**Background**

Genetics laboratories run hundreds of small DNA reactions at once in thermal cyclers. They need a single-use 384-well skirted PCR plate that people and robots can fill, seal, spin, cycle, freeze and stack. We expect to sell 2 million a year.

**Goals**

- Each well holds a 45 µl sample that can be frozen under film.
- The wall between the cycler block and a 20 µl sample adds a time constant of 4 s at most.
- Film, heat-sealed or adhesive, closes each well separately. Peeling it with 30 N does the plate no damage.
- After 30 cycles between 25 and 95 °C the plate lifts out of the block without jamming.
- Plates stack in 25s, open or sealed with film up to 0.15 mm thick. Nothing enters a well or touches the film below.
- Users can tell the corner at well A1 at a glance.

**Constraints**

- Footprint 127.76 x 85.48 mm, ±0.25 mm. Flange 2.41 mm high, with a flat ledge at least 1.27 mm wide (ANSI/SLAS 1 and 3).
- 16 x 24 wells at 4.5 mm pitch, with A1 12.13 mm from the short edge and 8.99 mm from the long edge (ANSI/SLAS 4).
- The aluminium cycler block has conical holes of 17.5° included angle.
- Height 12 mm at most; mass 30 g at most.
- A heated lid presses with 250 N and a heat sealer with 1,470 N, the wells standing in a block.
- Spinning at 2,250 x g, in an adapter with holes like the block's.
- Robots squeeze the long sides with 26 N, which may close them by 1 mm at most. A hand's 70 N does no damage.
- Some robots use fingertips 3.5 mm wide, which enter the sides from 6 mm above the base upward: 40 mm either side of centre on the long sides, 32 mm on the short sides.
- Storage at -80 °C; one autoclave run at 121 °C for 20 minutes, open and empty.
- Surfaces that touch the sample must be inert and suit clean-room production.

**Design reasoning**

## What the grid and the block demand

The plate has two jobs that pull apart. The wells must be thin, so that heat gets through. The body must be stiff and keep its size, so that robots can hold it and 384 cones find 384 holes. Everything also has to fit a 4.5 mm pitch.

The loads for one well are:

- Heat sealer: 1,470 N / 384 = 3.8 N, downward.
- Heated lid: 250 N / 384 = 0.65 N, downward, while hot.
- Film peel: at worst all 30 N on one well, upward.

The body takes the 26 N gripper and the 70 N hand squeeze.

## Decisions

**1. Two materials.** A plate moulded wholly in polypropylene (PP) is simpler, but PP expands much more than the aluminium block. Over 70 K, the outermost column, 51.75 mm from the centre, would move (120 - 23) x 10⁻⁶ x 70 x 51.75 = 0.35 mm against its holes. Polycarbonate (PC), at 65 x 10⁻⁶ per K, moves 0.15 mm. PC is also stiffer and softens only near 145 °C. It is a poor choice for the wells, because it flows badly into very thin walls. So the frame is PC and the wells are medical PP, which is inert to the sample.

**2. Separate wells, moulded in place.** Loose wells pressed into a frame would mean handling 768 million small parts a year. A PP sheet joining all the wells would shrink by about 1.6% over the 103.5 mm between the end columns, or 1.7 mm, and bow the frame. Wells moulded as separate cups in the frame's holes each shrink about their own axis, and the frame keeps the pitch.

**3. Shape holds the well.** PP hardly bonds to PC. Each well therefore has a 4.1 mm rim above the deck and a 4.1 mm shoulder below it, over a hole of 3.8 mm. That is 0.15 mm of overlap a side. The collar shrinks about 0.06 mm in diameter away from its hole, but rim and shoulder shrink 1.6% of 1.5 mm, or 0.024 mm, onto the deck and grip it. The joint need not seal, since each well is a closed cup.

**4. Hole size.** A 3.8 mm hole leaves a web of 0.7 mm to its neighbour. A 4.1 mm hole would leave only 0.4 mm. The hole narrows to 3.7 mm at mid-deck, so pins from both sides of the mould can meet there and draw out.

**5. Cone and wall.** The cone takes the block's 17.5°. Its wall is 0.25 mm round the lowest 22 µl. A 20 µl sample wets about 35 mm² of cone, so the wall passes 0.2 / 0.00025 x 35 x 10⁻⁶ = 0.028 W/K. The sample stores 0.084 J/K, which gives 3.0 s. A 0.4 mm wall, with some 37 mm² wetted, would give 4.5 s and fail.

**6. Bore and depth.** If the thin cone ran on up to the deck, its bore would be 3.6 mm there and leave almost no wall inside the 3.7 mm waist. So the bore turns nearly straight at 3.1 mm and reaches 3.2 mm near the top, which leaves 0.26 mm at the waist. The volume is about 22.5 µl in the cone, 23.4 µl in the straight part and 4.2 µl in the mouth: 50 µl. A frozen 45 µl sample swells to 49 µl. This takes a depth of 8.8 mm and a plate height of 10.6 mm. Using the full 12 mm would add some 11 µl that nobody asked for.

**7. Rim.** The rims stand 0.4 mm above the deck, so film meets them first. The mouth flares to 3.35 mm to guide pipette tips, and a flat land 0.325 mm wide remains for the seal. More flare would eat into that land.

**8. Skirt and foot.** Deck and skirt are 1.5 mm thick. Walls of 2 mm would bring the plate to about 31 g, over the limit. The skirt stands in from the foot, which leaves a flat ledge of 1.29 mm after its rounded edges. Three corners of skirt and deck are cut by 4 mm, and the square one marks A1. The foot keeps four round corners, so it fits any standard nest.

**9. Stacking frame on frame.** Letting the cones nest in the wells below would save height but contaminate open wells. Instead, a step inside the foot lands on the edge of the deck below. With the step 1.5 mm under the ledge, the tips would clear the rims below by only 0.09 mm, less than the thickest film. The step therefore sits 0.75 mm above the base, and the tips clear by 0.25 mm. Eight ribs inside the foot cut the sideways play from about 0.8 mm to under 0.3 mm a side.

**10. Fingertip windows.** Closed holes in the skirt would need slides on four sides of the mould. The eight windows instead run up through the deck's edge and are drafted by 3°, so the mould halves shut on each other. They are 4.7 mm wide at the top, about 4.2 mm at the sill, and start 5 mm above the base.

## Moulding two shots

- **Frame:** injection moulded in dried PC. It is open underneath, with 1.5° of draft on the skirt. Gates are not drawn; their marks must stay clear of the faces that locate the plate.
- **Wells:** all 384 are injected at once, each from its own hot tip at the bottom of the cone. A dimple 0.1 mm deep keeps the gate mark off the block. The two mould plates shut on the two faces of the deck, where 0.4 mm remains between neighbouring rims and shoulders.
- **Bought in:** the hot runners. The plate itself has no bought parts.

## From frame to sealed bag

1. Mould the frame and let it cool and shrink, so that the pitch is final.
2. Put it in the second mould and close on the deck.
3. Inject all the wells.
4. Strip the plate from the cores.
5. Inspect by camera, test for pinholes and bag in 25s, all in a clean room.

## Check against the brief

| Target | Verdict |
|---|---|
| 45 µl, freezable | Met at nominal size: 50 µl to the brim against 49 µl frozen; the margin is thin, so freezing under film is to be tested |
| Time constant of 4 s | Met: 3.0 s through the wall |
| Separate seals | To be tested on the 0.325 mm land |
| Peel, 30 N | To be tested; on one well it gives 30 / 1.86 mm² = 16 MPa under the deck |
| No jamming after 30 cycles | To be tested |
| Stacking | Met at nominal size: 0.25 mm, or 0.10 mm over the thickest film; warp of the moulded deck, and its sag under full wells, to be tested. Film must be cut to within 115 x 75 mm, or the step above can land on it, first at the three cut corners |
| A1 corner | Met: square, the other three cut by 4 mm |
| Footprint, flange, grid | Met at nominal size; moulded tolerance to be tested. The ledge has only 0.02 mm to spare, so the skirt must move in if mouldings fall short |
| Block angle | Met: 17.5° |
| Height, mass | Met: 10.6 mm; about 26 g, of which the wells are some 8.5 g |
| Sealer and lid | Met in stress: even where the cone is only 2 mm across, 3.8 N / 1.4 mm² = 2.7 MPa, and the hot lid gives 0.5 MPa, while PP yields near 25 MPa cold and above 5 MPa at 100 °C; softening of the rims under the sealer's hot platen to be tested |
| 2,250 x g | Not shown, and to be tested: the skirt hangs from the outer rows of wells. At the short ends a strip of deck one pitch wide, taken alone, would see some 100 MPa in its web, against a yield near 60 MPa. How much the skirt's corners relieve it must be worked out before release; if too little, the deck needs thickening round the outer wells |
| Gripper, 26 N | To be tested; estimated closing 0.55 mm |
| Hand, 70 N | To be tested; estimated 39 MPa in the outer webs, against a yield near 60 MPa |
| Fingertips | Met: at least 4.2 mm of width |
| -80 °C and autoclave | To be tested; PP is brittle when frozen, so knocks matter |
| Inert, clean surfaces | PP chosen for it; cleanliness to be tested on each batch |

Besides spinning, another weakness stays open. Film rubbed on by hand with the plate on a bare bench bends the deck until the tips, 1.4 mm up, touch the bench. A holder under the wells would prevent it, but none is in the model. The buyer has still to say whether users will have one; if not, the deck must be stiffer.

design.py (build123d, millimetres) builds the pieces and their assembly, and ends with product, the parts list, where each made piece names the folder of its shop programs. Its other words: bodies: what moves as one, the first standing still; joins: how the copies of a body hold; order: each copy with the way it comes from, and how far; in_place: wound, tied or threaded where it sits; carries: the load of its use; yearly: how many are made in a year; spec: the ratings, loads, sizes and flows of such a product.

FILE: design.py
"""384-well fully skirted PCR plate: thin polypropylene wells moulded into a polycarbonate frame."""
from math import cos, radians, sqrt, tan

from build123d import *


# Frame: one even wall for foot, skirt and deck
WALL, DRAFT = 1.5, 1.5
BLEND_R, INSIDE_CORNER_R = 0.4, 0.7

# Foot: SBS plate (ANSI/SLAS 1 and 3, short flange), with a flat ledge of 1.27 or more
FOOT_L, FOOT_W, FOOT_H = 127.76, 85.48, 2.41
FOOT_CORNER_R, FOOT_EDGE_R = 3.2, 0.4

# Skirt, where it leaves the foot, and deck
SKIRT_L, SKIRT_W = 123.5, 81.2
CORNER_CUT, SKIRT_CORNER_R = 4, 1.2
DECK_Z, DECK_EDGE_R = 10.2, 0.3
UNDER_Z = DECK_Z - WALL

# Gripper windows, open through the deck's edge
WINDOW_X, WINDOW_Y, SILL_Z = 40, 32, 5
WINDOW_W, WINDOW_DEPTH, WINDOW_DRAFT = 4.7, WALL + 0.3, 3

# Grid: wells 384 (ANSI/SLAS 4), centred, so that A1 is 12.13 and 8.99 from the edges
COLUMNS, ROWS, PITCH = 24, 16, 4.5
GRID = GridLocations(PITCH, PITCH, COLUMNS, ROWS).locations

# Waisted hole; the well's rim and shoulder shrink onto the deck above and below it
HOLE_D, WAIST_D, WAIST_Z = 3.8, 3.7, DECK_Z - WALL / 2

# Well: the rim takes the sealing film, the cone seats in a 384 cycler block
RIM_Z, RIM_D, RIM_TOP_D = 10.6, 4.1, 4
MOUTH_D, BORE_D, BORE_END_D, LEAD_IN = 3.35, 3.2, 3.1, 0.5  # bore below the mouth
SHOULDER_D, CONE_ANGLE, CONE_WALL = 4.1, 17.5, 0.25
TIP_Z, FLOOR_T, TIP_R, FLOOR_R = 1.4, 0.4, 0.5, 0.5
DIMPLE_D, DIMPLE_DEPTH = 0.9, 0.1  # sinks the gate mark into the tip

# Stacking: a step inside the foot rests on the deck below, and ribs centre it there
STACK_GAP = 0.25  # from the tips down to the rims below, room for their film
STEP_Z = TIP_Z - (RIM_Z - DECK_Z) - STACK_GAP
RIB_X, RIB_Y, RIB_W, RIB_OUT, RIB_LEAD_IN = 53, 26, 1, 0.55, 0.2


def lean(height):
    """How far a drafted wall leans in over a height."""
    return height * tan(radians(DRAFT))


def skirt_outline(inset, radius):
    """Three corners are cut; the square one marks well A1."""
    with BuildSketch() as outline:
        Rectangle(SKIRT_L - 2 * inset, SKIRT_W - 2 * inset)
        chamfer([v for v in outline.vertices() if v.X > 0 or v.Y < 0], CORNER_CUT - inset * (2 - sqrt(2)))
        fillet(outline.vertices(), radius)
    return outline.sketch


def wall_places(x, y, length, width):
    """Two places on each side of a rectangle, their y axes pointing outward."""
    return ([Location((a, b * width / 2), 90 - 90 * b) for a in (-x, x) for b in (-1, 1)]
            + [Location((a * length / 2, b), -90 * a) for a in (-1, 1) for b in (-y, y)])


def frame_outside():
    with BuildPart() as body:
        with BuildSketch():
            RectangleRounded(FOOT_L, FOOT_W, FOOT_CORNER_R)
        extrude(amount=FOOT_H, taper=DRAFT)
        fillet(body.faces().sort_by(Axis.Z)[-1].edges(), FOOT_EDGE_R)
        with BuildSketch(Plane.XY.offset(FOOT_H)):
            add(skirt_outline(0, SKIRT_CORNER_R))
        extrude(amount=DECK_Z - FOOT_H, taper=DRAFT)
        ledge, deck = body.faces().filter_by(Plane.XY).sort_by(Axis.Z)[1:]
        fillet(ledge.inner_wires()[0].edges(), BLEND_R)
        fillet(deck.edges(), DECK_EDGE_R)
    return body.part


def centring_rib():
    with BuildPart() as rib:
        with BuildSketch(Plane.YZ):
            Polygon((RIB_LEAD_IN - RIB_OUT, 0), (WALL / 2, 0), (WALL / 2, STEP_Z), (-RIB_OUT - lean(STEP_Z), STEP_Z),
                    (-RIB_OUT, RIB_LEAD_IN), align=None)
        extrude(amount=RIB_W / 2, both=True)
    return rib.part


def frame_hollow():
    """The open room under the deck."""
    length, width = FOOT_L - 2 * WALL, FOOT_W - 2 * WALL
    rib = centring_rib()
    with BuildPart() as room:
        with BuildSketch():
            RectangleRounded(length, width, FOOT_CORNER_R - WALL)
        extrude(amount=STEP_Z, taper=DRAFT)
        fillet(room.faces().sort_by(Axis.Z)[-1].edges(), BLEND_R)
        with BuildSketch(Plane.XY.offset(STEP_Z)):
            add(skirt_outline(WALL - lean(FOOT_H - STEP_Z), INSIDE_CORNER_R))
        extrude(amount=UNDER_Z - STEP_Z, taper=DRAFT)
        fillet(room.faces().sort_by(Axis.Z)[-1].edges(), BLEND_R)
        with Locations(*wall_places(RIB_X, RIB_Y, length, width)):
            add(rib, mode=Mode.SUBTRACT)
    return room.part


def windows():
    """Each is drafted all round, so that the cavity shuts on the core behind it without a slide."""
    inset = 2 * lean(DECK_Z - FOOT_H)
    with BuildPart() as window:
        Box(WINDOW_W, 2 * WINDOW_DEPTH, DECK_Z - SILL_Z, align=(Align.CENTER, Align.CENTER, Align.MAX))
        draft(window.faces().filter_by(Plane.XY, reverse=True), Plane.XY, -WINDOW_DRAFT)
        fillet([e for e in window.edges() if e.center().Z < 0 and abs(e.center().X) > WINDOW_W / 4], BLEND_R)
    with BuildPart(Plane.XY.offset(DECK_Z)) as cuts:
        with Locations(*wall_places(WINDOW_X, WINDOW_Y, SKIRT_L - inset, SKIRT_W - inset)):
            add(window.part)
    return cuts.part


def hole_side():
    """Radius and height along a hole's wall, which is also the outside of a well's collar."""
    return [(HOLE_D / 2, UNDER_Z), (WAIST_D / 2, WAIST_Z), (HOLE_D / 2, DECK_Z)]


def waisted_hole():
    with BuildPart() as hole:
        with BuildSketch(Plane.XZ):
            Polygon((0, UNDER_Z), *hole_side(), (0, DECK_Z), align=None)
        revolve(axis=Axis.Z)
    return hole.part


def make_frame():
    outside, hollow, cuts, hole = frame_outside(), frame_hollow(), windows(), waisted_hole()
    with BuildPart() as frame:
        add(outside)
        add(hollow, mode=Mode.SUBTRACT)
        add(cuts, mode=Mode.SUBTRACT)
        with Locations(*GRID):
            add(hole, mode=Mode.SUBTRACT)
    return frame.part


def well_outside():
    """Dimpled tip, cone, shoulder, collar and rim, before the bore."""
    dimple = [(0, TIP_Z + DIMPLE_DEPTH), (DIMPLE_D / 2 - DIMPLE_DEPTH, TIP_Z + DIMPLE_DEPTH), (DIMPLE_D / 2, TIP_Z)]
    tip = (SHOULDER_D / 2 - (UNDER_Z - TIP_Z) * tan(radians(CONE_ANGLE / 2)), TIP_Z)
    with BuildPart() as body:
        with BuildSketch(Plane.XZ) as section:
            Polygon(*dimple, tip, (SHOULDER_D / 2, UNDER_Z), *hole_side(), (RIM_D / 2, DECK_Z),
                    (RIM_TOP_D / 2, RIM_Z), (0, RIM_Z), align=None)
            fillet(section.vertices().sort_by_distance(tip)[0], TIP_R)
        revolve(axis=Axis.Z)
    return body.part


def well_bore():
    """Cup, cone, nearly straight bore and flared mouth: 50 microlitres, so that the greatest fill of 45 can freeze."""
    slope = tan(radians(CONE_ANGLE / 2))
    top_r = SHOULDER_D / 2 - CONE_WALL / cos(radians(CONE_ANGLE / 2))
    floor_z = TIP_Z + FLOOR_T
    floor = (top_r - (UNDER_Z - floor_z) * slope, floor_z)
    with BuildPart() as bore:
        with BuildSketch(Plane.XZ) as section:
            Polygon((0, floor_z), floor, (BORE_END_D / 2, UNDER_Z - (top_r - BORE_END_D / 2) / slope),
                    (BORE_D / 2, RIM_Z - LEAD_IN), (MOUTH_D / 2, RIM_Z), (0, RIM_Z), align=None)
            fillet(section.vertices().sort_by_distance(floor)[0], FLOOR_R)
        revolve(axis=Axis.Z)
    return bore.part


def make_well():
    """Its origin is the middle of the collar."""
    outside, bore = well_outside(), well_bore()
    with BuildPart() as well:
        with Locations((0, 0, -WAIST_Z)):
            add(outside)
            add(bore, mode=Mode.SUBTRACT)
    return well.part


if __name__ == "__main__":
    frame, well = make_frame(), make_well()
    assembly = Compound(children=[
        Location() * frame,  # Frame-1
        *[place * Pos(Z=WAIST_Z) * well for place in GRID],  # Well
    ])

WELLS = [f"Well-{n + 1}" for n in range(COLUMNS * ROWS)]
MIDDLE_WELL = WELLS[(COLUMNS + 1) * ROWS // 2]
GRIP_Z = (FOOT_H + DECK_Z) / 2
GRIP = [0, -SKIRT_W / 2 + lean(GRIP_Z - FOOT_H), GRIP_Z]
MIDDLE_RIM = [PITCH / 2 + (MOUTH_D + RIM_TOP_D) / 4, PITCH / 2, RIM_Z]
WEIGHT, GRIPPER_N, SQUEEZE_N, SEALER_N = 0.26, 26, 70, 1470  # newtons

product = {
    "name": "384-well skirted PCR plate",
    "yearly": 2000000,
    "pieces": {
        "Frame": {"folder": "frame", "material": "PC", "finish": "#1ca04a translucent plastic"},
        "Well": {"folder": "well", "material": "PP medical", "finish": "clear"},
    },
    "bodies": {"plate": ["Frame-1", *WELLS]},
    "joins": [[name, "Frame-1", "overmould"] for name in WELLS],
    "order": [{"put": ["Frame-1"]}, {"put": WELLS, "in_place": "poured"}],  # injected into the frame in one shot
    "carries": [{"on": ["Frame-1"], "newtons": 20}],  # film is rubbed onto the rims, and the tips then bear on the bench
    "spec": {
        "size": [FOOT_L, FOOT_W, RIM_Z],
        "grams": 26,
        "mates": [["Frame-1", "SBS plate"], ["Frame-1", "wells 384"]],
        "wetted": WELLS,
        "meets": ["water", "ethanol", "autoclave"],
        "range_c": [-80, 121],  # 120 in use; 121 only open and unloaded, for 20 minutes
        "celsius": [-80, 120],
        "drop_mm": 900,  # off a bench
        "rcf": 2250,  # only on an adapter that carries the cones
        "loads": [
            {"on": "Frame-1", "newtons": SQUEEZE_N, "way": [0, 1, 0], "at": GRIP},  # a hand's squeeze, met on the far skirt
            {"on": MIDDLE_WELL, "newtons": SEALER_N / len(WELLS), "way": [0, 0, -1]},  # one well's share of a heat sealer, met by a block under its cone
        ],
        "acts": [
            {"act": "plate grip", "mate": "gripper", "from": 0, "to": 0.55, "grip": "Frame-1", "at": GRIP,
             "by": ["stiffness of skirt and deck"], "curve": [[0, 0], [0.55, GRIPPER_N]], "source": "worked"},
            {"act": "lift", "mate": "SBS plate", "from": 0, "to": 3, "grip": "Frame-1", "at": GRIP,
             "by": ["weight"], "curve": [[0, WEIGHT], [3, WEIGHT]], "source": "worked"},
            {"act": "plate in nest", "mate": "SBS nest", "from": 0, "to": 3, "grip": "Frame-1", "at": GRIP,
             "by": ["the nest's spring on the foot"], "curve": [[0, 0], [1, 4], [2.8, 2], [3, 8]], "source": "usual values"},
            {"act": "rub film on", "mate": "sealing film", "from": 0, "to": 110, "grip": MIDDLE_WELL, "hold": "Frame-1",
             "at": MIDDLE_RIM, "by": ["adhesive"], "curve": [[0, 0], [3, 20], [110, 20]], "source": "estimated"},
            {"act": "plate into cycler block", "mate": "384 cycler block", "from": 0, "to": 7, "grip": "Frame-1", "at": GRIP,
             "by": ["weight", "cones seating in the block"], "curve": [[0, -WEIGHT], [6.8, -WEIGHT], [7, 5]], "source": "estimated"},
            {"act": "heated lid clamp", "mate": "heated lid", "from": 0, "to": 0.2, "grip": MIDDLE_WELL, "hold": "Frame-1",
             "at": MIDDLE_RIM, "by": ["the lid's sprung platen"], "curve": [[0, 0], [0.2, 250]], "source": "usual values"},
            {"act": "plate out of cycler block", "mate": "384 cycler block", "from": 0, "to": 10, "grip": "Frame-1", "at": GRIP,
             "by": ["cones sticking in the block", "weight"], "curve": [[0, 0], [0.2, 5], [0.6, WEIGHT], [10, WEIGHT]], "source": "estimated"},
            {"act": "seal peel", "mate": "sealing film", "from": 0, "to": 120, "grip": MIDDLE_WELL, "hold": "Frame-1",
             "at": MIDDLE_RIM, "by": ["adhesive"], "curve": [[0, 0], [5, 15], [20, 10], [110, 10], [120, 0]], "source": "usual values"},
        ],
    },
}
